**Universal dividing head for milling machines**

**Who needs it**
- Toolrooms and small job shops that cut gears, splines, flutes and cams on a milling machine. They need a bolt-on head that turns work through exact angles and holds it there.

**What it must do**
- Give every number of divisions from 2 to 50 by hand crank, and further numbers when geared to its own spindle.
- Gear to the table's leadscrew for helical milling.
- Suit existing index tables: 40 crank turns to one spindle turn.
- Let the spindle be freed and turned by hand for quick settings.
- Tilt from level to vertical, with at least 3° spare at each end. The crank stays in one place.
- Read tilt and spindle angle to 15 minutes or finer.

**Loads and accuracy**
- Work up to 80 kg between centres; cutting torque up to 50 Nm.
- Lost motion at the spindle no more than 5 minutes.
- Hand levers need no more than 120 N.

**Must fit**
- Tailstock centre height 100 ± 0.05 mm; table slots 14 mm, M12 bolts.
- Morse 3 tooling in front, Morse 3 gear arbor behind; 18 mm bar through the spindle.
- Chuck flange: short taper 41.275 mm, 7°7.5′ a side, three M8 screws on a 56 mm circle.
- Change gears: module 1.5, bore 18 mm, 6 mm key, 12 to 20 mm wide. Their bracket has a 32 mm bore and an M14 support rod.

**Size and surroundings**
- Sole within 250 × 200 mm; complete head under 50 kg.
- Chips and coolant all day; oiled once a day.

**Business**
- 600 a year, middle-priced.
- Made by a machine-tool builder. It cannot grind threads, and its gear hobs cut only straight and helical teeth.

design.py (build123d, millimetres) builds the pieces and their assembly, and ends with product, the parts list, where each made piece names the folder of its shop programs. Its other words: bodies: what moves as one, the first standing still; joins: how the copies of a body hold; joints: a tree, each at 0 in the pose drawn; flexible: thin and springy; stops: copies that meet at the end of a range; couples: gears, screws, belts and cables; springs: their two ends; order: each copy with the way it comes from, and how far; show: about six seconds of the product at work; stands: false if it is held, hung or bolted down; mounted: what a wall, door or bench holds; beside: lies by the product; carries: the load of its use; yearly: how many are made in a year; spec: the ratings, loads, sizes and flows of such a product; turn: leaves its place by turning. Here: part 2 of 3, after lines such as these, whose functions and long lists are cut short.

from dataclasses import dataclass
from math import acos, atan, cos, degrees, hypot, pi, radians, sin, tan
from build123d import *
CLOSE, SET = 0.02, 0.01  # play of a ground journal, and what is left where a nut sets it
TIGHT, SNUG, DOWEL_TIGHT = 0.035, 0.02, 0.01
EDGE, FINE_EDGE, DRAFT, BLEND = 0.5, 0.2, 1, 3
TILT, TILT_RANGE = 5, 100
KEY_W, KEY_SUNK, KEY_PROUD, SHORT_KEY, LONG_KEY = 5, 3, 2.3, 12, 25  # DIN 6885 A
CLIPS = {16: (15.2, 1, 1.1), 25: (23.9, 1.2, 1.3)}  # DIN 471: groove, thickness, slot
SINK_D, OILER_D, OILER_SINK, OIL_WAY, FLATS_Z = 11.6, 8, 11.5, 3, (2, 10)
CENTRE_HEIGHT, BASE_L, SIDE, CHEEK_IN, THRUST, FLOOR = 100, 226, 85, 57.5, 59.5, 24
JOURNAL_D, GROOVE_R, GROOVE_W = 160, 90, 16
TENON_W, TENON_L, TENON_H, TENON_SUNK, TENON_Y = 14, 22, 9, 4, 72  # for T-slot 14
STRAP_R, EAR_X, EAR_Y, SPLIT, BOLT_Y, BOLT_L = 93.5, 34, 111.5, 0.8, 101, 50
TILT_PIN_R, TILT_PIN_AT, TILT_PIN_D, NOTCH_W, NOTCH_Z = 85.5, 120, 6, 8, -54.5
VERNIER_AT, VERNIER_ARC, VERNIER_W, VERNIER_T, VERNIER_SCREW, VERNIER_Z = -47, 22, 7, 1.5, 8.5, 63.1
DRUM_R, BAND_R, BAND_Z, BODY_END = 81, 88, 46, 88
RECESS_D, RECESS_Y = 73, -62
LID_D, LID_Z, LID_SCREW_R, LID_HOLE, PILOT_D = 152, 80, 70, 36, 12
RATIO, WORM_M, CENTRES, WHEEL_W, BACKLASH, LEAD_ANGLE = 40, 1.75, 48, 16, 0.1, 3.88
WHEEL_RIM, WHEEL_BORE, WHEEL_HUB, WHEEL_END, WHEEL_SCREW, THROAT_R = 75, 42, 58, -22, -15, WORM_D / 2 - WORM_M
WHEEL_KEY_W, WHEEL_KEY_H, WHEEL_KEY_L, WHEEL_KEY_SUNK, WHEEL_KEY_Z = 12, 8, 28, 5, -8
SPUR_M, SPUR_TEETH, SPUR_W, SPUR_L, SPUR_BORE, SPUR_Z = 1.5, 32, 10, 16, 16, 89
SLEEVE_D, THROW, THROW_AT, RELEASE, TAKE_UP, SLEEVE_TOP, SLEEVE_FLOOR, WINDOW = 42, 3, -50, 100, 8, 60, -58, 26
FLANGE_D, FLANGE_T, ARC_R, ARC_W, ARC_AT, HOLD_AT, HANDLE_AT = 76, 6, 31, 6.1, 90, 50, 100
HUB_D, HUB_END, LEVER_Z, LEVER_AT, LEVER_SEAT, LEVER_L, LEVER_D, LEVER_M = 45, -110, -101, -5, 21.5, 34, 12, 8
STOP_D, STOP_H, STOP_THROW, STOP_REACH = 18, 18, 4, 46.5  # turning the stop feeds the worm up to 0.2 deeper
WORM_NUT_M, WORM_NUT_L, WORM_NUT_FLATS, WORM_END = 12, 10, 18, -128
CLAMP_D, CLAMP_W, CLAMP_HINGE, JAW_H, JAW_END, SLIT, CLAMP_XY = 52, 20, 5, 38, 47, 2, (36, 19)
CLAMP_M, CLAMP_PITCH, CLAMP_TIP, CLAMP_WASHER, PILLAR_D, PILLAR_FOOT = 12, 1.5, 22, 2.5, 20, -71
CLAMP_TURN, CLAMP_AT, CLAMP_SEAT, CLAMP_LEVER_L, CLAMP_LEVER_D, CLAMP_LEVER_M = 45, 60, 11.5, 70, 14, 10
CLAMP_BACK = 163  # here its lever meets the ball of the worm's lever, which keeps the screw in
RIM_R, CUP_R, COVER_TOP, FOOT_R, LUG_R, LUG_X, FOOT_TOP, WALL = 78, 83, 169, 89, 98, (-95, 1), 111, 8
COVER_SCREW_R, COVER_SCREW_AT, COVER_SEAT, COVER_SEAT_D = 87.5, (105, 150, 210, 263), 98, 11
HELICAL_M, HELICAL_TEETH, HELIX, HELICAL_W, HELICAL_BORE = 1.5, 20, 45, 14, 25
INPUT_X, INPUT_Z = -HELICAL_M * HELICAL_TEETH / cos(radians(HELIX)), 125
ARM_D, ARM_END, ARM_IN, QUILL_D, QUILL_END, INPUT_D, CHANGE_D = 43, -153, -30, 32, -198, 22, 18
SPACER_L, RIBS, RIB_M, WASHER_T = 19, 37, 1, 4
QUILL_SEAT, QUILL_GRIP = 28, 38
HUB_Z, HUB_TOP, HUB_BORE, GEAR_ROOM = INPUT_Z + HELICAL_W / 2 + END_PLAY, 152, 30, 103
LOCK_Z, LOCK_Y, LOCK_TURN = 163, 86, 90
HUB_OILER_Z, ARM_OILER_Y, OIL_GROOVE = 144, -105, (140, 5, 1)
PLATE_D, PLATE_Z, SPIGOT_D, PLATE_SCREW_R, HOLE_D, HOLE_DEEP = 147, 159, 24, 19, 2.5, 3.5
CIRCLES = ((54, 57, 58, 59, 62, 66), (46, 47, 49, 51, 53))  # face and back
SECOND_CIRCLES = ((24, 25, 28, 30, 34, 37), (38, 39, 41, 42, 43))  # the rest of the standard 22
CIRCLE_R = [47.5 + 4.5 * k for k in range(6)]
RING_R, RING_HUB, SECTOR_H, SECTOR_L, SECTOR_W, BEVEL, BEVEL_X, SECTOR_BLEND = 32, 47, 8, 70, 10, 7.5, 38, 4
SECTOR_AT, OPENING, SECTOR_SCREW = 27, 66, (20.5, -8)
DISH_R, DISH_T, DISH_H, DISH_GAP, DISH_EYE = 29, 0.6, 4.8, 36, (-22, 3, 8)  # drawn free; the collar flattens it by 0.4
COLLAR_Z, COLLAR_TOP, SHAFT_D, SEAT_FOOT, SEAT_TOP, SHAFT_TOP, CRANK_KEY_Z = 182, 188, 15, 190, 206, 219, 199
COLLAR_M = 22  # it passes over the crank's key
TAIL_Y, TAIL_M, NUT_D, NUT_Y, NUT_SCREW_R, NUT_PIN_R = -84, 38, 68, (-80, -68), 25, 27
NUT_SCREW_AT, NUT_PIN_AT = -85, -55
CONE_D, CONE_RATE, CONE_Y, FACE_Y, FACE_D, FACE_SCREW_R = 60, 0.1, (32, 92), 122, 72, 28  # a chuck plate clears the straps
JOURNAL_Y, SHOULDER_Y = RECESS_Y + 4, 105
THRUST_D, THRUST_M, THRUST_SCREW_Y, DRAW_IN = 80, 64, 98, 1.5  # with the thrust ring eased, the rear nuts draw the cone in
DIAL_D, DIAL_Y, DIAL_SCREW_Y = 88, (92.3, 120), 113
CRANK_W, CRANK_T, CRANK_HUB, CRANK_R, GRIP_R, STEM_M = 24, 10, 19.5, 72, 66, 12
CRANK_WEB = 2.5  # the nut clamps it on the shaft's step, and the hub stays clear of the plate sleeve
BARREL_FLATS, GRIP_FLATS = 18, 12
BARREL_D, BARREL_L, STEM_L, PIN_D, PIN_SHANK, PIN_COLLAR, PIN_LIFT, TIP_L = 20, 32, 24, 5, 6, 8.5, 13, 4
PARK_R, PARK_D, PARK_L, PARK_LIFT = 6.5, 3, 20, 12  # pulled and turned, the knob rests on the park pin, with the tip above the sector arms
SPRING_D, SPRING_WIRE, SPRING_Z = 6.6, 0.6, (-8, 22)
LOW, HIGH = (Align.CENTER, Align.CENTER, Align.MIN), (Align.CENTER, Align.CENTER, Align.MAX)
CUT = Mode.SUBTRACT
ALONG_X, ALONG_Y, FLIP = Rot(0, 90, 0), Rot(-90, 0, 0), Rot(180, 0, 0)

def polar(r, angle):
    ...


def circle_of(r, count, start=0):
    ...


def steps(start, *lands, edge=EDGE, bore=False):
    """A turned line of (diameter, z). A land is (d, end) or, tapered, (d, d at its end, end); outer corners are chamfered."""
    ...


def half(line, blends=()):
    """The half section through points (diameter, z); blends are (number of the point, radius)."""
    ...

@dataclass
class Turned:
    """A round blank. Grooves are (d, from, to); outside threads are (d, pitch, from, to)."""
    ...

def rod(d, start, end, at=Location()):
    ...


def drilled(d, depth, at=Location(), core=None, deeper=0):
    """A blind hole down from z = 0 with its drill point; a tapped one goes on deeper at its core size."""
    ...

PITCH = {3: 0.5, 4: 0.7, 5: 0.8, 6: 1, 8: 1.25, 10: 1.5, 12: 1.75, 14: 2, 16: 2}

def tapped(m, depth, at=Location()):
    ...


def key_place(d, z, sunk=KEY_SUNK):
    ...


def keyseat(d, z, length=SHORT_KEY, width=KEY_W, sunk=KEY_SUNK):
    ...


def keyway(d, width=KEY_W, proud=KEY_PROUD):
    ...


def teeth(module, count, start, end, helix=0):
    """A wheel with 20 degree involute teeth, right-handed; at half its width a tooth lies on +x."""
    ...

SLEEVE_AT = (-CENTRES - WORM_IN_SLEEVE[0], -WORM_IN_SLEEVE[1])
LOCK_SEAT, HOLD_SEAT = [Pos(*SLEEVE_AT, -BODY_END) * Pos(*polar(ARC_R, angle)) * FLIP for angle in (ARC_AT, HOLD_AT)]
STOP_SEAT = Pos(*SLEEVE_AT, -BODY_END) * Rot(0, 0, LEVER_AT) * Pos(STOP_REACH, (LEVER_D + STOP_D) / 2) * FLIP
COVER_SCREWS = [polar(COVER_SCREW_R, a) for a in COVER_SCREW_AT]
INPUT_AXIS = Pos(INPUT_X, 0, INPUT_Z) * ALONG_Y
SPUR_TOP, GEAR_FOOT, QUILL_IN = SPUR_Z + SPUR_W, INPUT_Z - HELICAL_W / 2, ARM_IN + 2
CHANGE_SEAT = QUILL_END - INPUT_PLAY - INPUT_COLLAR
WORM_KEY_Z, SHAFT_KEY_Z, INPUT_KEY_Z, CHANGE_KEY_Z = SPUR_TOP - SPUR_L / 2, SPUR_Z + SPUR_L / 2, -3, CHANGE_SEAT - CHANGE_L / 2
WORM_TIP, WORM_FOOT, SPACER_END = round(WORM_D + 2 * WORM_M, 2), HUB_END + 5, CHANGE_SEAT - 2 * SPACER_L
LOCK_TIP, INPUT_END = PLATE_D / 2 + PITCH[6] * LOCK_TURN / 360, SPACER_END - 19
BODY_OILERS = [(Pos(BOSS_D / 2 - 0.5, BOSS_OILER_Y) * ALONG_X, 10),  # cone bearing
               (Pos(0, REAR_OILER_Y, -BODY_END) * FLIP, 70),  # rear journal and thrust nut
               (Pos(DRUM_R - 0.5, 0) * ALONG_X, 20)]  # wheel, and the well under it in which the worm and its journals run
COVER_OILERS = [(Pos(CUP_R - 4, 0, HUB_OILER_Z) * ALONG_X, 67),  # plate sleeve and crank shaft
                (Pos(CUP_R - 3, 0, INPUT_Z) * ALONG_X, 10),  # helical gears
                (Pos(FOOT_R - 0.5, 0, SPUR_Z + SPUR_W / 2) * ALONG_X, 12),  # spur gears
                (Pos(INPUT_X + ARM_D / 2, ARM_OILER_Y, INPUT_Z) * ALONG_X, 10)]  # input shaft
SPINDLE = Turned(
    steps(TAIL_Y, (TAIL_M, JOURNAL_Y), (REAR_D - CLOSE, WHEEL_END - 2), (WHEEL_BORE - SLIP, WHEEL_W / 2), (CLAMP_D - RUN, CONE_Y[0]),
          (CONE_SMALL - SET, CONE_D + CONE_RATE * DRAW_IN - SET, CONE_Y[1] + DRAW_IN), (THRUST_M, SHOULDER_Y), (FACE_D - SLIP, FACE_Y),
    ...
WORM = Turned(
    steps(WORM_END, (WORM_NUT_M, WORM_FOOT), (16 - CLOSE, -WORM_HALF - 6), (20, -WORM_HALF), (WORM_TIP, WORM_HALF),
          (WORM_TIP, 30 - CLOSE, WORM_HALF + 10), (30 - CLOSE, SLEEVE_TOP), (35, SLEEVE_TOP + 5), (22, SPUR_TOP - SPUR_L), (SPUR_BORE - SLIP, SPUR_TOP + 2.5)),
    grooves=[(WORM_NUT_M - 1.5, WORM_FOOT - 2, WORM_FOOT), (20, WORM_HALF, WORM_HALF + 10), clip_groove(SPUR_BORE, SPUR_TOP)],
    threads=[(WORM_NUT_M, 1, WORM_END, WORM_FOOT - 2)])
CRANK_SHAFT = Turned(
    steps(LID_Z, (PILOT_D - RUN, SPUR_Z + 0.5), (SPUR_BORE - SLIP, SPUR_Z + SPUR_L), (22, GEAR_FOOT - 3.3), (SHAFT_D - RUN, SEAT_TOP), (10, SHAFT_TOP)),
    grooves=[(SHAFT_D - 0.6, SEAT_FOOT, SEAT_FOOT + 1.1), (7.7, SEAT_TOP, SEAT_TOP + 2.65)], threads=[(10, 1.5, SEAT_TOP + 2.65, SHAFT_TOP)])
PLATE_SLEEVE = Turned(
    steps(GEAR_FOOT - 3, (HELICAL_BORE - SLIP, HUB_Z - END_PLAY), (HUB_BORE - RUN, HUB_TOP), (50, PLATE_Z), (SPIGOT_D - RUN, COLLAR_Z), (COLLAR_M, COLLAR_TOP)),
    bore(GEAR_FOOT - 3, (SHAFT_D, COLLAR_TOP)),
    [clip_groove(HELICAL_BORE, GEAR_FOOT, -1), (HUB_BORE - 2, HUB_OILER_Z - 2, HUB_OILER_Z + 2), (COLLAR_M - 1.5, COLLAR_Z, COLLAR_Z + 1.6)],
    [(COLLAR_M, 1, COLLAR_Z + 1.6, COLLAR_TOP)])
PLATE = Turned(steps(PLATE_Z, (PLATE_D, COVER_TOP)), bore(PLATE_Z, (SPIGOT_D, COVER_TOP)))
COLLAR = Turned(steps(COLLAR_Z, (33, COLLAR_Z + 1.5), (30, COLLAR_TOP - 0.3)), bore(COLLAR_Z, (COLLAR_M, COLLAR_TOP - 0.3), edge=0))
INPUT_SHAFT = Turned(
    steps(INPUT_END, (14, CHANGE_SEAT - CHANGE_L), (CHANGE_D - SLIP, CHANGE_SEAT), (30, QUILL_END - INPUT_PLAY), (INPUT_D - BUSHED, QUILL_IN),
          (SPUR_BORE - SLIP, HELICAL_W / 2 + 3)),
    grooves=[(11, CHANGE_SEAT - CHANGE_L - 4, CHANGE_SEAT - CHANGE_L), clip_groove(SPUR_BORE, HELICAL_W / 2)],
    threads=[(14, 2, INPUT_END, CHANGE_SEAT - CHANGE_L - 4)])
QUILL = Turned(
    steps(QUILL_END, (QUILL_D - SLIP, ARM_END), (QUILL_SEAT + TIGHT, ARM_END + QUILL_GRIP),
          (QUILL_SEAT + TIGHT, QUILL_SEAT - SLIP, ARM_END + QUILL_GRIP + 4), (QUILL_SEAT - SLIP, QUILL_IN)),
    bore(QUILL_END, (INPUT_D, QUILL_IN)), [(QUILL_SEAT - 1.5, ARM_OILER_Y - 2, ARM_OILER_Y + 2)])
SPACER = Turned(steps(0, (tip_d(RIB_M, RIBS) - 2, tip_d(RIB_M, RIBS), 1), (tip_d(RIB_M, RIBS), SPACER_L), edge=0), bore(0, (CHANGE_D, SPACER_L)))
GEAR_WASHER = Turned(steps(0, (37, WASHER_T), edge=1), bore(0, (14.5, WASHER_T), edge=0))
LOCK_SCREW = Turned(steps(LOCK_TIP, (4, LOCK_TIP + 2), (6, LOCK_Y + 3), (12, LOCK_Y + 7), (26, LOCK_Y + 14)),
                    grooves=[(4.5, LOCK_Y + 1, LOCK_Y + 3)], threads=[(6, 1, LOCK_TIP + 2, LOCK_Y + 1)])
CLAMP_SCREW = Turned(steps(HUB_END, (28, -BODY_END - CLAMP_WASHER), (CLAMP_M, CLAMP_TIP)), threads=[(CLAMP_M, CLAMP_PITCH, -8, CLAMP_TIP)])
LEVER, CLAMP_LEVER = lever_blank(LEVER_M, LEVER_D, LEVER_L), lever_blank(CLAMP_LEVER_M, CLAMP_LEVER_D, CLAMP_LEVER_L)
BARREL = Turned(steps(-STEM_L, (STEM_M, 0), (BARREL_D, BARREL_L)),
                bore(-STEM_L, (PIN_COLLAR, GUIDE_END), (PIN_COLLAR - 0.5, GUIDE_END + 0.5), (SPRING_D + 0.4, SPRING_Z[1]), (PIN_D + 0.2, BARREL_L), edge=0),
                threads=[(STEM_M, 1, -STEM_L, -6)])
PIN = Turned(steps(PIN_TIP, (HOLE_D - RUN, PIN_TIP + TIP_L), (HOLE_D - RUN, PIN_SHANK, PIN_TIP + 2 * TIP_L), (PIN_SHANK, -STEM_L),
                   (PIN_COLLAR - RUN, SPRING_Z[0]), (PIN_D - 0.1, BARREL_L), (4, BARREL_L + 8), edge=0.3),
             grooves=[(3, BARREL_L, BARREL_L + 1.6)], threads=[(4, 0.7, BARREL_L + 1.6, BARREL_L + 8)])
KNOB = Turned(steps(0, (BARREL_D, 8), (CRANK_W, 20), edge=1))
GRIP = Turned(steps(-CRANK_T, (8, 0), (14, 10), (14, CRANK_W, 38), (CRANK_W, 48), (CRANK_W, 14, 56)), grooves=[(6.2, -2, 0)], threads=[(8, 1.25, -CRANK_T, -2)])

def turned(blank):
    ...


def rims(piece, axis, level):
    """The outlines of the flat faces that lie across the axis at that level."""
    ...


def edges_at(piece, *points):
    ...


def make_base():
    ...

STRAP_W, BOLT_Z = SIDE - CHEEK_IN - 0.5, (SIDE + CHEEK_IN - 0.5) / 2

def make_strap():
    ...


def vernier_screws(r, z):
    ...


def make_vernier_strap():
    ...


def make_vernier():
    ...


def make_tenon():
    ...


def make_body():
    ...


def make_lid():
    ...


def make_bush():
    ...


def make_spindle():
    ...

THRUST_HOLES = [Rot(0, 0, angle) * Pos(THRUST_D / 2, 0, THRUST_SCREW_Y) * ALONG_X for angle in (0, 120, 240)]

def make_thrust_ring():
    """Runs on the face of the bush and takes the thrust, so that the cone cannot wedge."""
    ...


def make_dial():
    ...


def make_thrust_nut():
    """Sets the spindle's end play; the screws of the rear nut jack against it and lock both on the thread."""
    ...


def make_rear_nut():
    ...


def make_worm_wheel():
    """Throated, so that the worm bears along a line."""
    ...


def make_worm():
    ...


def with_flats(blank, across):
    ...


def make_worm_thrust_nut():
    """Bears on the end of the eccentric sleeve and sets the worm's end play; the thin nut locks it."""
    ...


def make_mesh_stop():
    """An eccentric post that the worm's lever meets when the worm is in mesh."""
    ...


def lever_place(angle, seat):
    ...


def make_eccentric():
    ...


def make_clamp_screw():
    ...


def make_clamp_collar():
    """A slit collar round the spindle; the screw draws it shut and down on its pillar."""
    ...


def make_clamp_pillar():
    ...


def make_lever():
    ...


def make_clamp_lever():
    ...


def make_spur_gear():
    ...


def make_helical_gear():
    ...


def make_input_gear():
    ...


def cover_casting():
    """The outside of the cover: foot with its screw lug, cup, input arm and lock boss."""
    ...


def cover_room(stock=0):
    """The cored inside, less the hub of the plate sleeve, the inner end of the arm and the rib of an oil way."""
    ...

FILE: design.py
def make_cover():
    with BuildPart() as cover:
        add(cover_casting())
        split(bisect_by=Plane.XY.offset(COVER_TOP), keep=Keep.BOTTOM)
        add(cover_room(), mode=CUT)
        add([rod(JOURNAL_D, SIDE, GEAR_ROOM), rod(42, GEAR_ROOM, HUB_Z), rod(HUB_BORE, HUB_Z, HUB_TOP)], mode=CUT)
        add([rod(52, HUB_TOP, PLATE_Z - 0.5), rod(PLATE_D + 1, PLATE_Z - 0.5, COVER_TOP)], mode=CUT)
        add([rod(QUILL_SEAT, ARM_END, ARM_IN, INPUT_AXIS), rod(2 * ARM_D, ARM_END - 5, ARM_END, INPUT_AXIS)], mode=CUT)
        for at in COVER_SCREWS:
            add([rod(6.6, SIDE, COVER_SEAT, Pos(*at)), rod(COVER_SEAT_D, COVER_SEAT, COVER_TOP, Pos(*at))], mode=CUT)
        add(rod(6, 65, 90, Pos(0, 0, LOCK_Z) * ALONG_Y), mode=CUT)
        add([rod(OILER_D, -depth, 2, at) for at, depth in COVER_OILERS], mode=CUT)
        with Locations([at * Pos(0, 0, 2) for at, _ in COVER_OILERS]):
            Cone(0, OILER_SINK / 2, OILER_SINK / 2, align=HIGH, mode=CUT)
        outlines = rims(cover, Axis.Z, SIDE) + rims(cover, Axis.Z, COVER_TOP) + rims(cover, Axis.Y, ARM_END)
        mouths = ((0, JOURNAL_D / 2, SIDE), (0, PLATE_D / 2, COVER_TOP), (INPUT_X, ARM_END, INPUT_Z + QUILL_SEAT / 2))
        chamfer([*outlines.edges(), *edges_at(cover, *mouths)], EDGE)
        chamfer(edges_at(cover, *[(*polar(COVER_SCREW_R + COVER_SEAT_D / 2, a), FOOT_TOP) for a in COVER_SCREW_AT]), EDGE)
    return cover.part


def make_crank_shaft():
    with BuildPart() as shaft:
        revolve(CRANK_SHAFT.section())
        add([keyseat(SPUR_BORE, SHAFT_KEY_Z), keyseat(SHAFT_D, CRANK_KEY_Z, width=KEY_W - SNUG)], mode=CUT)
    return shaft.part


def make_plate_sleeve():
    with BuildPart() as sleeve:
        revolve(PLATE_SLEEVE.section())
        add([keyseat(HELICAL_BORE, INPUT_Z), rod(OIL_WAY, 0, HUB_BORE, Pos(0, 0, HUB_OILER_Z) * ALONG_X)], mode=CUT)
        add([rod(5, HUB_TOP, PLATE_Z, Pos(*at)) for at in circle_of(PLATE_SCREW_R, 3)], mode=CUT)
    return sleeve.part


def make_hole_plate(circles=CIRCLES):
    with BuildPart() as plate:
        revolve(PLATE.section())
        mouth = HOLE_D / 2 + FINE_EDGE
        hole = drilled(HOLE_D, HOLE_DEEP) + Cone(0, mouth, mouth, align=HIGH, mode=Mode.PRIVATE)
        for face, counts in zip((Pos(0, 0, COVER_TOP), Pos(0, 0, PLATE_Z) * FLIP), circles):
            add([face * Pos(*at) * hole for r, count in zip(CIRCLE_R, counts) for at in circle_of(r, count)], mode=CUT)
            with Locations([face * Pos(*at) for at in circle_of(PLATE_SCREW_R, 3)]):
                CounterSinkHole(5.5 / 2, SINK_D / 2, 10, 90)
    return plate.part


def make_second_plate():
    """Packed loose; it goes on the plate sleeve in place of the first"""
    return make_hole_plate(SECOND_CIRCLES)


def sector_outline(side):
    """A ring and one arm, whose radial edge is the x axis."""
    with BuildSketch() as outline:
        Circle(RING_R)
        with Locations((SECTOR_L / 2, side * SECTOR_W / 2)):
            Rectangle(SECTOR_L, SECTOR_W)
        fillet(outline.vertices().filter_by(lambda v: 0 < v.X < SECTOR_L - 1), SECTOR_BLEND)
    return outline.sketch


def sector_bevel(side):
    with BuildPart() as bevel:
        with Locations((BEVEL_X, -side * EDGE, SECTOR_H)):
            Cone(0, BEVEL, BEVEL, align=HIGH)
        with BuildSketch(Plane.YZ.offset(BEVEL_X)):
            with Locations((-side * EDGE, SECTOR_H)):
                Polygon((-BEVEL, 0), (0, -BEVEL), (BEVEL, 0), align=None)
        extrude(amount=SECTOR_L)
    return bevel.part


def make_lower_sector():
    with BuildPart() as arm:
        extrude(sector_outline(1), SECTOR_H)
        add(rod(2 * RING_R + 1, SECTOR_H / 2, SECTOR_H), mode=CUT)
        add(rod(RING_HUB - 0.1, 0, SECTOR_H - 0.3))
        add([rod(SPIGOT_D, 0, SECTOR_H), sector_bevel(1), rod(3, 0, SECTOR_H, Pos(*polar(*SECTOR_SCREW)))], mode=CUT)
    return arm.part


def make_upper_sector():
    with BuildPart() as arm:
        extrude(sector_outline(-1), SECTOR_H)
        add([rod(2 * RING_R + 1, 0, SECTOR_H / 2), rod(RING_HUB, SECTOR_H / 2, SECTOR_H)], mode=CUT)
        add(sector_bevel(-1), mode=CUT)
    return arm.part


DISH_LINE = [(0, DISH_H), (33, DISH_H), (2 * DISH_R - 8, 0), (2 * DISH_R - 4, 0), (2 * DISH_R + 20, 4)]  # its rim turns up


def dish_form(lift=0):
    """All that lies under the spring's lower face, or, lifted by its thickness, under its upper face."""
    with BuildPart() as form:
        revolve(half([(d, z + lift) for d, z in DISH_LINE] + [(DISH_LINE[-1][0], -15), (0, -15)], [(1, 6), (2, 4), (3, 4)]))
    return form.part


def make_sector_spring():
    with BuildPart() as spring:
        add(dish_form(DISH_T))
        add(dish_form(), mode=CUT)
        with BuildSketch(Plane.XY.offset(-1)):
            Circle(DISH_R)
            Circle(SPIGOT_D / 2 + 0.3, mode=CUT)
            Polygon((0, 0), polar(2 * DISH_R, -DISH_GAP), polar(2 * DISH_R, DISH_GAP), align=None, mode=CUT)
            with Locations((DISH_EYE[0], 0)):
                SlotOverall(DISH_EYE[2], DISH_EYE[1], rotation=90, mode=CUT)  # for a screwdriver
        extrude(amount=10, mode=Mode.INTERSECT)
    return spring.part


def make_collar():
    return turned(COLLAR)


def make_lock_screw():
    return turned(LOCK_SCREW)


def make_input_shaft():
    with BuildPart() as shaft:
        revolve(INPUT_SHAFT.section())
        add(keyseat(INPUT_D, ARM_OILER_Y, *OIL_GROOVE), mode=CUT)
        add([keyseat(SPUR_BORE, INPUT_KEY_Z), keyseat(CHANGE_D, CHANGE_KEY_Z, LONG_KEY, 6, 3.5)], mode=CUT)  # keyed shaft 18 for change gears
        with Locations((0, 0, INPUT_END)):
            Cone(2.5, 0, 2.5 / tan(radians(30)), align=LOW, mode=CUT)  # centre hole
    return shaft.part


def make_input_sleeve():
    with BuildPart() as sleeve:
        revolve(QUILL.section())
        add(rod(OIL_WAY, 0, QUILL_D, Pos(0, 0, ARM_OILER_Y) * ALONG_X), mode=CUT)
    return sleeve.part


def make_spacer():
    with BuildPart() as spacer:
        revolve(SPACER.section())
        add(teeth(RIB_M, RIBS, 0, SPACER_L), mode=Mode.INTERSECT)
        add(keyway(CHANGE_D, 6, 2.8), mode=CUT)
    return spacer.part


def make_gear_washer():
    return turned(GEAR_WASHER)


def crank_outline():
    with BuildSketch() as outline:
        with Locations(((CRANK_R - GRIP_R) / 2, 0)):
            SlotCenterToCenter(CRANK_R + GRIP_R, CRANK_W)
    return outline.sketch


def make_crank():
    with BuildPart() as crank:
        extrude(crank_outline(), -CRANK_T)
        add(rod(CRANK_W - 1, -CRANK_HUB, 0))
        add([rod(SHAFT_D, -CRANK_HUB, -CRANK_WEB), rod(10.5, -CRANK_WEB, 0), rod(8, -CRANK_T, 0, Pos(-GRIP_R, 0))], mode=CUT)
        add(keyway(SHAFT_D), mode=CUT)
        with BuildSketch():
            with Locations(((CIRCLE_R[0] + CIRCLE_R[-1]) / 2, 0)):
                SlotCenterToCenter(CIRCLE_R[-1] - CIRCLE_R[0] + 1, STEM_M + 0.1)  # reaches every circle
        extrude(amount=-CRANK_T, mode=CUT)
    return crank.part


def make_barrel():
    with BuildPart() as barrel:
        add(with_flats(BARREL, BARREL_FLATS))
        add(drilled(PARK_D + 0.5, PARK_LIFT + 1, Pos(PARK_R, 0, BARREL_L)), mode=CUT)
    return barrel.part


def make_index_pin():
    return turned(PIN)


def make_pin_knob():
    with BuildPart() as knob:
        revolve(KNOB.section())
        add([tapped(4, 10, FLIP), drilled(PARK_D - DOWEL_TIGHT, PARK_L - PARK_LIFT + 1, Pos(PARK_R, 0) * FLIP)], mode=CUT)
    return knob.part


def make_grip():
    return with_flats(GRIP, GRIP_FLATS)


# Bought parts
def hexagon(flats, height):
    with BuildPart() as head:
        with BuildSketch():
            RegularPolygon(flats / 2, 6, major_radius=False)
        extrude(amount=height)
        revolve(half([(0, 0), (0.95 * flats, 0), (1.2 * flats, 0.07 * flats), (1.2 * flats, height - 0.07 * flats), (0.95 * flats, height), (0, height)]), mode=Mode.INTERSECT)
    return head.part


def make_nut(m, flats, height):
    return hexagon(flats, height) - rod(m, 0, height)


def make_bolt(m, length, flats, height):
    return hexagon(flats, height) + rod(m, -length, 0)


def make_screw(line, key=0, slot=0):
    """A screw from its outline, with a hexagon socket or a slot."""
    with BuildPart() as screw:
        revolve(Turned(line).section())
        with BuildSketch(Plane.XY.offset(line[-1][1])):
            RegularPolygon(key / 2, 6, major_radius=False) if key else Rectangle(20, slot)
        extrude(amount=-0.6 * key - 1.2 * slot, mode=CUT)
    return screw.part


def make_ring(inner, outer, height):
    return rod(outer, 0, height) - rod(inner, 0, height)


def make_dowel(d, length):
    return turned(Turned(steps(0, (d, length), edge=d / 10)))


def make_key(width, height, length):
    with BuildPart() as key:
        with BuildSketch():
            SlotOverall(length, width)
        extrude(amount=height)
    return key.part


def make_circlip(d):
    groove, thickness, _ = CLIPS[d]
    with BuildPart() as clip:
        add(make_ring(groove, groove + 5.5, thickness))
        with Locations((0, -d / 2)):
            Box(3.5, d, 5, mode=CUT)
    return clip.part


def make_ball_knob():
    with BuildPart() as ball:
        with Locations((0, 0, 8)):
            Sphere(10)
        split(bisect_by=Plane.XY)
        add(rod(6, 0, 12), mode=CUT)
    return ball.part


def make_worm_lock():
    with BuildPart() as lever:
        for x, z, width, height in ((0, 14, 8.5, 7), (14, 17, 7.5, 6), (29, 24, 9, 6), (45, 27.2, 9.5, 5.6)):
            with BuildSketch(Plane((x, 0, z), x_dir=(0, 1, 0), z_dir=(1, 0, 0))):
                Ellipse(width / 2, height / 2)
        loft()
        revolve(Turned(steps(-20, (6, 0), (10, 4), (14, 12.5, 20))).section())
    return lever.part


def make_brass_tip():
    return rod(2.9, 0, 2.8)


def make_ring_screw():
    return make_screw(steps(1.4, (6, 8), edge=0.6), 3) - make_brass_tip()


def make_oiler():
    return rod(OILER_D + SNUG, -6, 0) - rod(OIL_WAY, -0.5, 0)


HEAD = Pos(0, 0, -WORM_END)
SWIVEL = HEAD * Rot(0, 0, TILT)
ON_SPINDLE, ON_WORM, ON_SLEEVE = SWIVEL * ALONG_Y, SWIVEL * Pos(-CENTRES, 0), SWIVEL * Pos(*SLEEVE_AT)
ON_CLAMP, ON_SHAFT = SWIVEL * Pos(*CLAMP_XY) * Rot(0, 0, CLAMP_AT), SWIVEL * Rot(0, 0, 180 / SPUR_TEETH)
ON_INPUT = HEAD * INPUT_AXIS * Rot(0, 0, 180 / HELICAL_TEETH)
ON_SECTOR = HEAD * Pos(0, 0, COVER_TOP) * Rot(0, 0, SECTOR_AT)
ON_VERNIER = HEAD * Pos(0, 0, VERNIER_Z) * Rot(0, 0, VERNIER_AT)
ON_CRANK = Pos(-20, 350, CRANK_W / 2) * ALONG_Y
ON_PLUNGER = ON_CRANK * Pos(CIRCLE_R[-1], 0)
LEVERS = [ON_SLEEVE * lever_place(LEVER_AT, LEVER_SEAT), ON_CLAMP * lever_place(0, CLAMP_SEAT)]
EARS = [HEAD * Pos(EAR_X, y, z) * ALONG_X for z in (-BOLT_Z, BOLT_Z) for y in (-BOLT_Y, BOLT_Y)]
TENONS = [HEAD * Pos(TENON_SUNK - CENTRE_HEIGHT, y) * Rot(0, -90, 0) for y in (-TENON_Y, TENON_Y)]
KEYS = [ON_WORM * key_place(SPUR_BORE, WORM_KEY_Z), ON_SHAFT * key_place(SPUR_BORE, SHAFT_KEY_Z), ON_SHAFT * key_place(SHAFT_D, CRANK_KEY_Z),
        HEAD * key_place(HELICAL_BORE, INPUT_Z), ON_INPUT * key_place(SPUR_BORE, INPUT_KEY_Z)]
OILERS = [SWIVEL * at for at, _ in BODY_OILERS] + [HEAD * at for at, _ in COVER_OILERS]

if __name__ == "__main__":
    spur, spacer, tenon, ball, oiler = make_spur_gear(), make_spacer(), make_tenon(), make_ball_knob(), make_oiler()
    key, clip, washer, bolt = make_key(KEY_W, KEY_W, SHORT_KEY), make_circlip(25), make_ring(10.5, 20, 2), make_bolt(10, BOLT_L, 16, 6.4)
    cover_screw, tenon_screw = make_screw(steps(-25, (6, 0), (10, 6)), 5), make_screw(steps(-12, (5, 0), (8.5, 5)), 4)
    sunk_screw, set_screw = make_screw([(5, -16), (5, -3.1), (11.2, 0)], 3), make_screw(steps(-8, (6, 0)), 3)
    stop_washer = make_ring(6.4, 12, 1.6)
    nut_screw, small_screw = make_screw(steps(-12, (6, 0)), slot=1), make_screw(steps(-6, (3, 0), (5.6, 1.8)), slot=0.8)
    assembly = Compound(children=[
        HEAD * make_base(),  # Base-1
        HEAD * Pos(0, 0, -BOLT_Z) * make_strap(),  # Strap-1
        HEAD * Pos(0, 0, BOLT_Z) * FLIP * make_vernier_strap(),  # Vernier strap-1
        *[at * Pos(0, 0, 2) * bolt for at in EARS],  # Strap bolt
        HEAD * Pos(*polar(TILT_PIN_R, TILT_PIN_AT), NOTCH_Z - 31) * make_dowel(TILT_PIN_D, 30),  # Tilt stop pin-1
        ON_VERNIER * make_vernier(),  # Vernier-1
        *[ON_VERNIER * at * small_screw for at in vernier_screws(BAND_R, 0)],  # Small screw
        *[at * tenon for at in TENONS],  # Locating key
        *[at * Pos(0, 0, TENON_H - 5.5) * tenon_screw for at in TENONS],  # Key screw
        SWIVEL * make_body(),  # Swivel body-1
        SWIVEL * make_lid(),  # Bearing plate-1
        *[SWIVEL * Pos(*at, BODY_END - 0.2) * sunk_screw for at in circle_of(LID_SCREW_R, 3)],  # Countersunk screw
        *[at * oiler for at in OILERS],  # Oiler
        ON_SPINDLE * make_bush(),  # Cone bush-1
        ON_SPINDLE * make_spindle(),  # Spindle-1
        ON_SPINDLE * make_thrust_ring(),  # Thrust ring-1
        ON_SPINDLE * THRUST_HOLES[0] * Pos(0, 0, -8) * make_ring_screw(),  # Ring screw-1
        ON_SPINDLE * THRUST_HOLES[0] * Pos(0, 0, -8) * make_brass_tip(),  # Ring screw tip-1
        ON_SPINDLE * make_dial(),  # Graduated ring-1
        ON_SPINDLE * make_worm_wheel(),  # Worm wheel-1
        ON_SPINDLE * key_place(WHEEL_BORE, WHEEL_KEY_Z, WHEEL_KEY_SUNK) * make_key(WHEEL_KEY_W, WHEEL_KEY_H, WHEEL_KEY_L),  # Wheel key-1
        ON_SPINDLE * Pos(0, -WHEEL_HUB / 2, WHEEL_SCREW) * ALONG_Y * FLIP * set_screw,  # Set screw-1
        ON_SPINDLE * Pos(DIAL_D / 2, 0, DIAL_SCREW_Y) * ALONG_X * set_screw,  # Set screw-2
        ON_SPINDLE * make_thrust_nut(),  # Thrust nut-1
        ON_SPINDLE * make_rear_nut(),  # Rear nut-1
        *[ON_SPINDLE * Pos(*at, NUT_Y[0]) * FLIP * Rot(0, 0, 70) * nut_screw for at in circle_of(NUT_SCREW_R, 3, NUT_SCREW_AT)],  # Nut screw
        ON_SLEEVE * make_eccentric(),  # Eccentric sleeve-1
        *[SWIVEL * at * Pos(0, 0, FLANGE_T) * stop_washer for at in (LOCK_SEAT, HOLD_SEAT)],  # Stop washer
        SWIVEL * HOLD_SEAT * Pos(0, 0, FLANGE_T + 1.6) * make_screw(steps(-20, (6, 0), (10, 6)), 5),  # Hold screw-1
        SWIVEL * LOCK_SEAT * Pos(0, 0, FLANGE_T + 1.6) * Rot(0, 0, -HANDLE_AT) * make_worm_lock(),  # Worm lock-1
        SWIVEL * STOP_SEAT * Pos(STOP_THROW, 0) * make_mesh_stop(),  # Mesh stop-1
        SWIVEL * STOP_SEAT * Pos(0, 0, STOP_H) * make_screw(steps(-30, (6, 0), (10, 6)), 5),  # Stop screw-1
        ON_WORM * make_worm(),  # Worm-1
        ON_WORM * Pos(0, 0, HUB_END - SET) * FLIP * make_worm_thrust_nut(),  # Worm thrust nut-1
        ON_WORM * Pos(0, 0, HUB_END - SET - WORM_NUT_L) * FLIP * make_nut(WORM_NUT_M, 18, 6),  # Worm nut-1
        ON_WORM * Pos(0, 0, SPUR_TOP) * FLIP * spur,  # Spur gear-1
        ON_WORM * Pos(0, 0, SPUR_TOP) * make_circlip(16),  # Worm circlip-1
        ON_CLAMP * make_clamp_screw(),  # Clamp screw-1
        ON_CLAMP * Pos(0, 0, -BODY_END) * FLIP * make_ring(13, 24, CLAMP_WASHER),  # Clamp washer-1
        ON_CLAMP * make_clamp_pillar(),  # Clamp pillar-1
        ON_SPINDLE * Pos(0, 0, CLAMP_XY[1]) * make_clamp_collar(),  # Clamp collar-1
        LEVERS[0] * make_lever(),  # Lever-1
        LEVERS[1] * make_clamp_lever(),  # Clamp lever-1
        *[at * Pos(0, 0, length) * ball for at, length in zip(LEVERS, (LEVER_L, CLAMP_LEVER_L))],  # Ball knob
        *[at * key for at in KEYS],  # Key
        ON_SHAFT * make_crank_shaft(),  # Crank shaft-1
        ON_SHAFT * Pos(0, 0, SPUR_Z) * spur,  # Spur gear-2
        ON_SHAFT * Pos(0, 0, SEAT_TOP) * washer,  # Washer-1
        *[at * washer for at in EARS],  # Washer
        ON_SHAFT * Pos(0, 0, SEAT_TOP + 2) * Rot(0, 0, -10) * make_nut(10, 16, 8.4),  # Crank nut-1
        HEAD * make_cover(),  # Gear cover-1
        *[HEAD * Pos(*at, COVER_SEAT) * cover_screw for at in COVER_SCREWS],  # Cover screw
        HEAD * make_plate_sleeve(),  # Plate sleeve-1
        HEAD * Pos(0, 0, INPUT_Z) * make_helical_gear(),  # Helical gear-1
        HEAD * Pos(0, 0, GEAR_FOOT) * FLIP * clip,  # Gear circlip-1
        HEAD * make_hole_plate(),  # Hole plate-1
        *[HEAD * Pos(*at, COVER_TOP - 0.2) * sunk_screw for at in circle_of(PLATE_SCREW_R, 3)],  # Countersunk screw
        HEAD * Pos(0, 0, LOCK_Z) * ALONG_Y * make_lock_screw(),  # Plate lock screw-1
        ON_SECTOR * make_lower_sector(),  # Lower sector arm-1
        ON_SECTOR * Rot(0, 0, -OPENING) * make_upper_sector(),  # Upper sector arm-1
        ON_SECTOR * Pos(*polar(*SECTOR_SCREW), SECTOR_H) * make_ring(3.2, 9, 0.8),  # Sector washer-1
        ON_SECTOR * Pos(*polar(*SECTOR_SCREW), SECTOR_H + 0.8) * small_screw,  # Small screw-3
        ON_SECTOR * Pos(0, 0, SECTOR_H) * make_sector_spring(),  # Sector spring-1
        HEAD * make_collar(),  # Collar-1
        HEAD * INPUT_AXIS * make_input_sleeve(),  # Input sleeve-1
        ON_INPUT * make_input_shaft(),  # Input shaft-1
        ON_INPUT * make_input_gear(),  # Input gear-1
        ON_INPUT * Pos(0, 0, HELICAL_W / 2) * make_circlip(16),  # Input circlip-1
        ON_INPUT * key_place(CHANGE_D, CHANGE_KEY_Z, 3.5) * make_key(6, 6, LONG_KEY),  # Input key-1
        ON_INPUT * Pos(0, 0, CHANGE_SEAT) * FLIP * spacer,  # Ribbed spacer-1
        ON_INPUT * Pos(0, 0, SPACER_END) * spacer,  # Ribbed spacer-2
        ON_INPUT * Pos(0, 0, SPACER_END) * FLIP * make_gear_washer(),  # Gear washer-1
        ON_INPUT * Pos(0, 0, SPACER_END - WASHER_T) * FLIP * make_nut(14, 21, 12.8),  # Input nut-1
        Pos(-20, 225, -PLATE_Z) * make_second_plate(),  # Second hole plate-1
        ON_CRANK * make_crank(),  # Crank-1
        ON_CRANK * Pos(-GRIP_R, 0) * make_grip(),  # Grip-1
        ON_PLUNGER * make_barrel(),  # Plunger barrel-1
        ON_PLUNGER * Pos(0, 0, -CRANK_T) * FLIP * make_nut(STEM_M, 18, 6),  # Barrel nut-1
        ON_PLUNGER * make_index_pin(),  # Index pin-1
        ON_PLUNGER * Pos(0, 0, SPRING_Z[0]) * make_ring(SPRING_D - 2 * SPRING_WIRE, SPRING_D, SPRING_Z[1] - SPRING_Z[0]),  # Pin spring-1
        ON_PLUNGER * Pos(0, 0, BARREL_L) * make_pin_knob(),  # Pin knob-1
        ON_PLUNGER * Pos(PARK_R, 0, BARREL_L - PARK_LIFT) * make_dowel(PARK_D, PARK_L),  # Park pin-1
    ])


def point(place, x=0, y=0, z=0):
    return list((place * Pos(x, y, z)).position)


def way(place, x=0, y=0, z=0):
    return list((place * Pos(x, y, z)).position - place.position)


def copies(name, *numbers):
    return [f"{name}-{n}" for n in numbers]


def put(names, side, travel):
    return {"put": [names] if isinstance(names, str) else names, "from": side, "travel": travel}


def thread(d, pitch, start, end, male=True):
    return {"male": male, "d": d, "pitch": pitch, "from": start, "to": end}


def nut_thread(d, pitch, place, start, end):
    return thread(d, pitch, point(place, z=start), point(place, z=end), False)


def made(name, material, finish, blank=None, *nuts, **more):
    threads = [thread(d, p, [0, 0, a], [0, 0, b]) for d, p, a, b in (blank.threads if blank else ())] + list(nuts)
    return {name: {"folder": name.lower().replace(" ", "_"), "material": material, "finish": finish, **({"threads": threads} if threads else {}), **more}}


def hinge(name, on, moves, place, z=0, **more):
    return {"name": name, "type": "hinge", "on": on, "moves": moves, "at": point(place, z=z), "axis": way(place, z=1), **more}


IRON, C45, FREE, BRONZE, NITRIDED = "cast iron", "steel C45", "free-cutting steel 11SMnPb30", "bronze CuSn12", "nitriding steel 31CrMoV9"
DUCTILE = "ductile iron"
GREEN, BLACK, BRIGHT = "#6fbf8a paint", "blackened steel", "bright steel"
UP, DOWN, TOP, SOLE, FRONT, REAR = [0, 0, 1], [0, 0, -1], [1, 0, 0], [-1, 0, 0], [0, 1, 0], [0, -1, 0]
NOSE, TAIL, CROWN = way(SWIVEL, y=1), way(SWIVEL, y=-1), way(SWIVEL, x=1)
CRANK_SET = ["Crank-1", "Grip-1", "Plunger barrel-1", "Barrel nut-1", "Index pin-1", "Pin spring-1", "Pin knob-1", "Park pin-1"]

product = {
    "name": "Universal dividing head",
    "yearly": 600,
    "pieces": {
        **made("Base", IRON, GREEN),
        **made("Strap", DUCTILE, GREEN),
        **made("Vernier strap", DUCTILE, GREEN),
        **made("Vernier", "steel DC01", BLACK),
        **made("Locating key", C45, BRIGHT),
        **made("Swivel body", IRON, GREEN, None, nut_thread(6, 1, LOCK_SEAT, -14, 0)),
        **made("Bearing plate", IRON, IRON),
        **made("Cone bush", BRONZE, "bronze"),
        **made("Spindle", C45, BRIGHT, SPINDLE),
        **made("Thrust ring", C45, BRIGHT, None, nut_thread(THRUST_M, 1.5, Pos(), CONE_Y[1], SHOULDER_Y - DRAW_IN)),
        **made("Graduated ring", FREE, BRIGHT),
        **made("Worm wheel", BRONZE, "bronze"),
        **made("Thrust nut", C45, BLACK, None, nut_thread(TAIL_M, 1.5, Pos(), NUT_Y[1], RECESS_Y)),
        **made("Rear nut", C45, BLACK, None, nut_thread(TAIL_M, 1.5, Pos(), *NUT_Y)),
        **made("Eccentric sleeve", IRON, IRON, None, nut_thread(LEVER_M, PITCH[LEVER_M], lever_place(LEVER_AT, LEVER_SEAT), -11, 0)),

        **made("Worm", NITRIDED, BRIGHT, WORM),
        **made("Worm thrust nut", C45, BLACK, None, nut_thread(WORM_NUT_M, 1, Pos(), 0, WORM_NUT_L)),
        **made("Mesh stop", C45, BLACK),
        **made("Spur gear", C45, BRIGHT),
        **made("Clamp screw", C45, BLACK, CLAMP_SCREW, nut_thread(CLAMP_LEVER_M, PITCH[CLAMP_LEVER_M], lever_place(0, CLAMP_SEAT), -15, 0)),
        **made("Clamp collar", C45, BRIGHT, None, nut_thread(CLAMP_M, CLAMP_PITCH, Pos(CLAMP_XY[0], 0) * ALONG_Y, -JAW_H, -SLIT / 2)),
        **made("Clamp pillar", FREE, BRIGHT),
        **made("Clamp lever", C45, BLACK, CLAMP_LEVER),
        **made("Lever", C45, BLACK, LEVER),
        **made("Crank shaft", C45, BLACK, CRANK_SHAFT),
        **made("Gear cover", IRON, GREEN, None, nut_thread(6, 1, Pos(0, 0, LOCK_Z) * ALONG_Y, PLATE_D / 2, LOCK_Y)),
        **made("Plate sleeve", DUCTILE, IRON, PLATE_SLEEVE),
        **made("Helical gear", NITRIDED, BRIGHT),
        **made("Input gear", NITRIDED, BRIGHT),
        **made("Hole plate", C45, BLACK),
        **made("Second hole plate", C45, BLACK),
        **made("Plate lock screw", FREE, BLACK, LOCK_SCREW),
        **made("Lower sector arm", C45, BLACK),
        **made("Upper sector arm", C45, BLACK),
        **made("Sector spring", "spring steel", BLACK, flexible=True),
        **made("Collar", FREE, BLACK, None, nut_thread(COLLAR_M, 1, Pos(), COLLAR_Z, COLLAR_TOP)),
        **made("Input sleeve", IRON, BRIGHT),
        **made("Input shaft", C45, BLACK, INPUT_SHAFT),
        **made("Ribbed spacer", FREE, BLACK),
        **made("Gear washer", FREE, BLACK),
        **made("Crank", C45, BLACK, None, nut_thread(8, 1.25, Pos(-GRIP_R, 0), -CRANK_T, 0)),
        **made("Grip", FREE, BLACK, GRIP),
        **made("Plunger barrel", FREE, BLACK, BARREL),
        **made("Index pin", C45, BRIGHT, PIN),
        **made("Pin spring", "spring steel", "spring steel"),
        **made("Pin knob", FREE, BLACK, None, nut_thread(4, 0.7, Pos(), 0, 10)),
        "Strap bolt": {"bought": f"ISO4017 M10x{BOLT_L}", "finish": BLACK},
        "Cover screw": {"bought": "ISO4762 M6x25", "finish": BLACK},
        "Stop screw": {"bought": "ISO4762 M6x30", "finish": BLACK},
        "Hold screw": {"bought": "ISO4762 M6x20", "finish": BLACK},
        "Worm lock": {"bought": "adjustable clamping lever M6 x 20, lever 45 mm, zinc", "material": "steel stud, zinc lever", "finish": "black powder coat",
                      "grams": 35, "threads": [thread(6, 1, [0, 0, 0], [0, 0, -20])]},
        "Ring screw": {"bought": "set screw with brass tip M6 x 8, socket 3", "material": "steel, 45H", "finish": BLACK, "threads": [thread(6, 1, [0, 0, 1.4], [0, 0, 8])]},
        "Ring screw tip": {"bought": "set screw with brass tip M6 x 8, socket 3", "material": "brass", "finish": "brass"},
        "Key screw": {"bought": "ISO4762 M5x12", "finish": BLACK},
        "Countersunk screw": {"bought": "ISO10642 M5x16", "finish": BLACK},
        "Set screw": {"bought": "ISO4026 M6x8", "finish": BLACK},
        "Nut screw": {"bought": "slotted set screw ISO 4766 M6 x 12", "material": "steel", "finish": BLACK, "threads": [thread(6, 1, [0, 0, 0], [0, 0, -12])]},
        "Small screw": {"bought": "slotted pan head screw ISO 1580 M3 x 6", "material": "steel", "finish": BLACK, "threads": [thread(3, 0.5, [0, 0, 0], [0, 0, -6])]},
        "Tilt stop pin": {"bought": "ISO2338 6x30"},
        "Park pin": {"bought": f"ISO2338 {PARK_D}x{PARK_L}"},
        "Washer": {"bought": "ISO7089 M10", "finish": BLACK},
        "Stop washer": {"bought": "ISO7089 M6", "finish": BLACK},
        "Clamp washer": {"bought": "ISO7089 M12", "finish": BLACK},
        "Sector washer": {"bought": "large washer ISO 7093 M3, 3.2 x 9 x 0.8", "material": "steel", "finish": BLACK},
        "Worm nut": {"bought": "ISO4035 M12x1", "finish": BLACK},
        "Crank nut": {"bought": "ISO4032 M10", "finish": BLACK},
        "Input nut": {"bought": "ISO4032 M14", "finish": BLACK},
        "Barrel nut": {"bought": "ISO4035 M12x1", "finish": BLACK},
        "Key": {"bought": "parallel key DIN6885 A 5 x 5 x 12, steel C45", "material": C45, "finish": BRIGHT},
        "Input key": {"bought": "parallel key DIN6885 A 6 x 6 x 25, steel C45", "material": C45, "finish": BRIGHT},
        "Wheel key": {"bought": "parallel key DIN6885 A 12 x 8 x 28, steel C45", "material": C45, "finish": BRIGHT},
        "Worm circlip": {"bought": "shaft circlip DIN 471 16 x 1, groove 15.2 x 1.1", "material": "spring steel", "finish": BLACK, "flexible": True},
        "Input circlip": {"bought": "shaft circlip DIN 471 16 x 1, groove 15.2 x 1.1", "material": "spring steel", "finish": BLACK, "flexible": True},
        "Gear circlip": {"bought": "shaft circlip DIN 471 25 x 1.2, groove 23.9 x 1.3", "material": "spring steel", "finish": BLACK, "flexible": True},
        "Ball knob": {"bought": "ball knob 20 mm, M6, black", "material": "phenolic plastic", "finish": "polished black plastic", "grams": 5.3,
                      "threads": [nut_thread(6, 1, Pos(), 0, 11)]},
        "Oiler": {"bought": "press-in ball oiler 8 x 6", "material": "brass", "finish": "brass", "grams": 2},
    },
    "bodies": {
        "frame": ["Base-1"],
        "head": ["Swivel body-1", "Bearing plate-1", *copies("Countersunk screw", 1, 2, 3), "Cone bush-1", *copies("Oiler", 1, 2, 3),
                 "Clamp collar-1", "Clamp pillar-1", "Clamp washer-1", "Mesh stop-1", "Stop screw-1", "Hold screw-1", *copies("Stop washer", 1, 2)],
        "spindle": ["Spindle-1", "Thrust ring-1", "Ring screw-1", "Ring screw tip-1", "Graduated ring-1", "Worm wheel-1", "Wheel key-1", "Set screw-1", "Set screw-2",
                    "Thrust nut-1", "Rear nut-1", *copies("Nut screw", 1, 2, 3)],
        "eccentric": ["Eccentric sleeve-1", "Lever-1", "Ball knob-1"],
        "worm lock": ["Worm lock-1"],
        "worm": ["Worm-1", "Worm thrust nut-1", "Worm nut-1", "Spur gear-1", "Worm circlip-1", "Key-1"],
        "clamp": ["Clamp screw-1", "Clamp lever-1", "Ball knob-2"],
        "crank shaft": ["Crank shaft-1", "Spur gear-2", "Key-2", "Key-3", "Washer-1", "Crank nut-1"],
        "plate": ["Plate sleeve-1", "Helical gear-1", "Gear circlip-1", "Key-4", "Hole plate-1", *copies("Countersunk screw", 4, 5, 6), "Collar-1"],
        "input": ["Input shaft-1", "Input gear-1", "Input circlip-1", "Key-5", "Input key-1", *copies("Ribbed spacer", 1, 2), "Gear washer-1", "Input nut-1"],
        "plate lock": ["Plate lock screw-1"],
        "sector": ["Lower sector arm-1", "Sector washer-1", "Small screw-3", "Sector spring-1"],
        "sector arm": ["Upper sector arm-1"],
        "pin": ["Index pin-1", "Pin knob-1", "Park pin-1"],
    },
    # The threads of levers, ball knobs, grip and pin knob, and the two set screws, are set with thread lock
    "joins": [["Cone bush-1", "Swivel body-1", "press"], ["Input sleeve-1", "Gear cover-1", "press"],
              *([name, "Swivel body-1", "press"] for name in copies("Oiler", 1, 2, 3)), *([name, "Gear cover-1", "press"] for name in copies("Oiler", 4, 5, 6, 7)),
              ["Key-3", "Crank shaft-1", "press"], ["Tilt stop pin-1", "Base-1", "press"], ["Park pin-1", "Pin knob-1", "press"]],
    "joints": [
        # Four bolts draw both straps onto the journals and are eased to tilt; they are no joints here
        hinge("tilt", "frame", "head", HEAD, range=[-TILT_RANGE, 0], holds_by=["Strap-1", "Swivel body-1"]),
        hinge("spindle", "head", "spindle", ON_SPINDLE),
        # The working quarter turn; the lock can also be screwed right out
        hinge("worm lock", "head", "worm lock", SWIVEL * LOCK_SEAT * FLIP, type="screw", pitch=1, range=[-LOCK_TURN, 0]),
        # The hold screw is eased first; it is no joint here
        hinge("release", "head", "eccentric", ON_SLEEVE, range=[-RELEASE, 0], after={"worm lock": -LOCK_TURN}, holds_by=["Stop washer-1", "Eccentric sleeve-1"]),
        hinge("worm", "eccentric", "worm", ON_WORM),
        hinge("crank", "head", "crank shaft", HEAD, BODY_END),
        # Tight at 0, where facing the pillar puts the lever; the collar is drawn as it springs open
        hinge("clamp", "head", "clamp", ON_CLAMP, -BODY_END, type="screw", pitch=CLAMP_PITCH, range=[-CLAMP_BACK, 0]),
        hinge("input", "frame", "input", ON_INPUT, ARM_END),
        hinge("plate", "frame", "plate", HEAD, HUB_TOP),
        # The working quarter turn; the screw can also be taken right out
        hinge("plate lock", "frame", "plate lock", HEAD * Pos(0, 0, LOCK_Z) * ALONG_Y, LOCK_Y, type="screw", pitch=1, range=[-LOCK_TURN, 0]),
        hinge("sector", "plate", "sector", ON_SECTOR, holds_by=["Sector spring-1", "Collar-1"]),
        # The small screw on the washer is eased first; it is no joint here
        hinge("opening", "sector", "sector arm", ON_SECTOR, range=[-254, OPENING], holds_by=["Sector washer-1", "Upper sector arm-1"]),
        hinge("pin", "frame", "pin", ON_PLUNGER, type="turn-slide", range={"slide": [0, PIN_LIFT], "turn": [0, 360]}, after={"pin.slide": PIN_LIFT}),
    ],
    "stops": [*({"joint": "tilt", "at": at, "between": ["Swivel body-1", "Tilt stop pin-1"]} for at in (0, -TILT_RANGE)),
              {"joint": "release", "at": 0, "between": ["Lever-1", "Mesh stop-1"]},
              {"joint": "release", "at": -RELEASE, "between": ["Eccentric sleeve-1", "Worm lock-1"]},
              {"joint": "worm lock", "at": 0, "between": ["Worm lock-1", "Stop washer-1"]},
              {"joint": "clamp", "at": 0, "between": ["Clamp screw-1", "Clamp washer-1"]},
              {"joint": "clamp", "at": -CLAMP_BACK, "between": ["Clamp lever-1", "Ball knob-1"]},
              {"joint": "plate lock", "at": -LOCK_TURN, "between": ["Plate lock screw-1", "Hole plate-1"]},
              {"joint": "pin.slide", "at": 0, "between": ["Pin knob-1", "Plunger barrel-1"]},
              {"joint": "pin.slide", "at": PIN_LIFT, "between": ["Index pin-1", "Plunger barrel-1"]}],
    # The first two hold at release 0; released, the worm leaves the wheel and its gear rolls out of mesh
    "couples": [{"follows": "worm", "drive": "crank", "ratio": -1, "between": ["Spur gear-1", "Spur gear-2"]},
                {"follows": "spindle", "drive": "worm", "ratio": -1 / RATIO, "between": ["Worm wheel-1", "Worm-1"]},
                {"follows": "plate", "drive": "input", "ratio": 1, "between": ["Helical gear-1", "Input gear-1"]}],
    "springs": [{"copy": "Pin spring-1", "from": ["pin", point(ON_PLUNGER, z=SPRING_Z[0])], "to": ["frame", point(ON_PLUNGER, z=SPRING_Z[1])]}],
